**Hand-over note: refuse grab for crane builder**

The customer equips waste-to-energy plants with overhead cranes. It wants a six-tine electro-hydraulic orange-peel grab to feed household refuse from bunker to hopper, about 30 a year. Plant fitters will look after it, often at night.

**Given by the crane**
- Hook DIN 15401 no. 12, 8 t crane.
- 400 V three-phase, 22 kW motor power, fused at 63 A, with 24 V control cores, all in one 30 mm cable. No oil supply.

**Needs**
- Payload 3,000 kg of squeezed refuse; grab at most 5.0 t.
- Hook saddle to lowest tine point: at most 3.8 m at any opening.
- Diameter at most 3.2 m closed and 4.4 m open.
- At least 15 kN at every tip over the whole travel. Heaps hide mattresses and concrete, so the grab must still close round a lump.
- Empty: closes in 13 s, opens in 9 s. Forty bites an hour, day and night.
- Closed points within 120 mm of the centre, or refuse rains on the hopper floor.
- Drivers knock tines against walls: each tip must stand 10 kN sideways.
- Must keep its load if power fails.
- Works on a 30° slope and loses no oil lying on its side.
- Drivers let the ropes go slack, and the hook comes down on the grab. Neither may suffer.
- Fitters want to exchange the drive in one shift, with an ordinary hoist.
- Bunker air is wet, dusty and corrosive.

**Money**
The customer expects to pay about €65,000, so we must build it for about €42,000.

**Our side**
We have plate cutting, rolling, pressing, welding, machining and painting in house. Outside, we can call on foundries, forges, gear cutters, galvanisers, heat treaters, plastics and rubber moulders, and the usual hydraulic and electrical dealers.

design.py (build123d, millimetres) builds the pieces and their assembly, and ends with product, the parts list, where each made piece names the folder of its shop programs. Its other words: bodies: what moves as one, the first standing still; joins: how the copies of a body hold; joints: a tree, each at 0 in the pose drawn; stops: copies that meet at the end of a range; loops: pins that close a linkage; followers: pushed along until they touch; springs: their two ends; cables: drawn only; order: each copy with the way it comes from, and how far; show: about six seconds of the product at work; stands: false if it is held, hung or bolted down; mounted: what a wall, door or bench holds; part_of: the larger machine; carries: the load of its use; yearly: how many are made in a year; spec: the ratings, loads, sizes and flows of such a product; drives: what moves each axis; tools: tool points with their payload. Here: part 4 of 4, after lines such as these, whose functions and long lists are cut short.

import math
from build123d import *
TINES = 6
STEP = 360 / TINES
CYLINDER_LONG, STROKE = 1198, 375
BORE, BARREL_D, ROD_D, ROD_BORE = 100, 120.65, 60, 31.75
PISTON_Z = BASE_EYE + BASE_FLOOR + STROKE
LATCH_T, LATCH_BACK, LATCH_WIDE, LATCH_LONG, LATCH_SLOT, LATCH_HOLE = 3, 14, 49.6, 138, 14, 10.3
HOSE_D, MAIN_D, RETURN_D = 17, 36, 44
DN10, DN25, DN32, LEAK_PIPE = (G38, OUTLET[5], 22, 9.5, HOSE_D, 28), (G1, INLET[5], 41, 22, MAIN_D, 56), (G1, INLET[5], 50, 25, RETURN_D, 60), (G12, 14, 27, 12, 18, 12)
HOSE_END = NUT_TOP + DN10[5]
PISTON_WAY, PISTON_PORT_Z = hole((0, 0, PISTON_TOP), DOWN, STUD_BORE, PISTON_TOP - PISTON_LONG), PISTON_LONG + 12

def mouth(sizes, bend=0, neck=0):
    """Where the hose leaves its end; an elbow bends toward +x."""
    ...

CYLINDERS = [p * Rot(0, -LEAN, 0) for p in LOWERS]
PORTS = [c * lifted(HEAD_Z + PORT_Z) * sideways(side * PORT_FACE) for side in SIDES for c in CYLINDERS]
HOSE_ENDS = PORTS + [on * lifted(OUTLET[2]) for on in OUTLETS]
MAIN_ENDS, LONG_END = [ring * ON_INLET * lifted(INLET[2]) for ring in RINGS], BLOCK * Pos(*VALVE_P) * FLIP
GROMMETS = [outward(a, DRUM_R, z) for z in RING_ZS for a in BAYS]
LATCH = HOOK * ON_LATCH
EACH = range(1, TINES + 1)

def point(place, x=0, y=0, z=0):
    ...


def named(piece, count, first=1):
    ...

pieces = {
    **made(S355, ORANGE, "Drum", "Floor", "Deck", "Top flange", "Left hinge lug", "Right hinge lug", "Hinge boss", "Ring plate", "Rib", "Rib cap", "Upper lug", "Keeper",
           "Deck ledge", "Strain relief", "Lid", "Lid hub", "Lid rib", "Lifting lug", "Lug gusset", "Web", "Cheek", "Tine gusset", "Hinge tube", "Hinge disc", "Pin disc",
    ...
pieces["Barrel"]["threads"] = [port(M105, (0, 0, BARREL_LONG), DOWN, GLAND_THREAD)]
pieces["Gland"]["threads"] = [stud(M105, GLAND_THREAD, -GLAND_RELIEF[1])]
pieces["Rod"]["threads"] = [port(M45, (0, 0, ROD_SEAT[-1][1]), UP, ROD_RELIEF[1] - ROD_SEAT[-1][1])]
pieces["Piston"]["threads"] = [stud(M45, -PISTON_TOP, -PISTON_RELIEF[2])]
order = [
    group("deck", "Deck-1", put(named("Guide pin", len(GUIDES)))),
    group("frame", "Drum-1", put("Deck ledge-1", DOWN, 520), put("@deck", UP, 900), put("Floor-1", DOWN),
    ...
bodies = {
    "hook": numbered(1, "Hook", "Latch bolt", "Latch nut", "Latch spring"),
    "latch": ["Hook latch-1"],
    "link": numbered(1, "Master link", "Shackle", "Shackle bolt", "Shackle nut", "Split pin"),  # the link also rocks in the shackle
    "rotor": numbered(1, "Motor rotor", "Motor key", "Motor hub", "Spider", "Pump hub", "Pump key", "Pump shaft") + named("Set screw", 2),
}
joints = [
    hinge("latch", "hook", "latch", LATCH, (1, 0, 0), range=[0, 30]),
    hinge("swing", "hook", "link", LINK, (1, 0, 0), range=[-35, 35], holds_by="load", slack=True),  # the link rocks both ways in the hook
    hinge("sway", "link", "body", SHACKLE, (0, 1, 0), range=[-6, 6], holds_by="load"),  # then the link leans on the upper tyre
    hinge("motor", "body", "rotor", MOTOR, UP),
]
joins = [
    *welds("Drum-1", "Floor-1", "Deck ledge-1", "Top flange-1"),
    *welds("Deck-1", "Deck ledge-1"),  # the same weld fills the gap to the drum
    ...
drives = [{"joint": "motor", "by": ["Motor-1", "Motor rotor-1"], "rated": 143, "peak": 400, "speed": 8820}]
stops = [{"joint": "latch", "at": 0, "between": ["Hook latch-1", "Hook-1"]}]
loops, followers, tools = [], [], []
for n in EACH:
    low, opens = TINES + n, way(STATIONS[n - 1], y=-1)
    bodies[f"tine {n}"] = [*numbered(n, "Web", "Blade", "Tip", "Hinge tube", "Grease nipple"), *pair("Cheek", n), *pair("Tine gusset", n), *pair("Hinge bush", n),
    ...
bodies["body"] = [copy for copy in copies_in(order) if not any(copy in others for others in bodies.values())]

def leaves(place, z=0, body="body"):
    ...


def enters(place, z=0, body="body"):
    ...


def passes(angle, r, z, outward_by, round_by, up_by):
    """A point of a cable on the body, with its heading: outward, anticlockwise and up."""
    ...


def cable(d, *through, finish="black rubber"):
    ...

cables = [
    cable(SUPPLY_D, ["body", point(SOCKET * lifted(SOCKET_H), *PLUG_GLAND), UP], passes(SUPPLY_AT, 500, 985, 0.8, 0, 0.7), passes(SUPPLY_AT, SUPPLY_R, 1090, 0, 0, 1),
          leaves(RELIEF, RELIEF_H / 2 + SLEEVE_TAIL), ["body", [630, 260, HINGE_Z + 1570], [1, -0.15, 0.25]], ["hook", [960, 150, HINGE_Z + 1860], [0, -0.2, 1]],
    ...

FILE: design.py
for k in range(TINES):
    closing, opening = (k - 1) % TINES, TINES + k
    cables += [
        cable(HOSE_D, leaves(HOSE_ENDS[2 * TINES + closing], HOSE_END), leaves(GROMMETS[closing], 8),
              passes(STEP * k - 22, 552, 1025, 0.65, 0.7, -0.28), enters(PORTS[k], HOSE_END, f"rod {k + 1}")),
        cable(HOSE_D, leaves(HOSE_ENDS[2 * TINES + opening], HOSE_END), leaves(GROMMETS[opening], 8),
              passes(STEP * k + 25, 525, 1100, 0.35, -0.45, -0.8), enters(PORTS[opening], HOSE_END, f"rod {k + 1}")),
    ]


def oil_way(start, end, bore):
    return {"of": "hydraulic oil", "bar": 180, "in": start, "out": end, "bore": bore}


flows = [
    oil_way(point(PORTS[0], z=HOSE_END - 5), point(CYLINDERS[0], z=PISTON_Z - 20), 7),  # closes a tine
    oil_way(point(PORTS[TINES], z=HOSE_END - 5), point(CYLINDERS[0], y=ROD_D / 2 + 2, z=PISTON_Z + PISTON_PORT_Z), 4),  # opens it
    oil_way(point(MAIN_ENDS[0] * mouth(DN25), z=-5), point(HOSE_ENDS[2 * TINES], z=HOSE_END - 5), 8),  # round a ring line
]


def all_cylinders(stroke):
    return {f"cylinder {n}": stroke for n in EACH}


product = {
    "name": "Six-tine electro-hydraulic orange-peel grab",
    "yearly": 30,
    "pieces": pieces,
    "bodies": bodies,
    "joins": joins,
    "joints": joints,
    "loops": loops,
    "stops": stops,
    "followers": followers,
    "springs": [{"copy": "Latch spring-1", "from": ["hook", point(LATCH, 28, -LATCH_BACK, 5)], "to": ["latch", point(LATCH, 28, LATCH_BACK, -5)]}],
    "drives": drives,
    "tools": tools,
    "cables": cables,
    "order": order,
    "show": [
        {"move": all_cylinders(STROKE) | {"motor": 1440}, "seconds": 2.5},
        {"move": {"swing": 3, "motor": 1800}, "seconds": 0.7},
        {"move": {"swing": 0, "motor": 2160}, "seconds": 0.7},
        {"move": all_cylinders(0) | {"motor": 3600}, "seconds": 2.5},
    ],
    "carries": [{"on": named("Blade", TINES), "newtons": 30000}],
    "stands": False,
    "mounted": ["Hook-1"],
    "part_of": "overhead refuse crane",
    "spec": {
        "grams": 4500000,
        "volts": 400,
        "watts": 22000,
        "loads": [{"in": "Barrel-1", "bar": 180}, {"in": "Unit plate-1", "bar": 0.5}],  # the breather opens at 0.35 bar
        "flows": flows,
    },
}
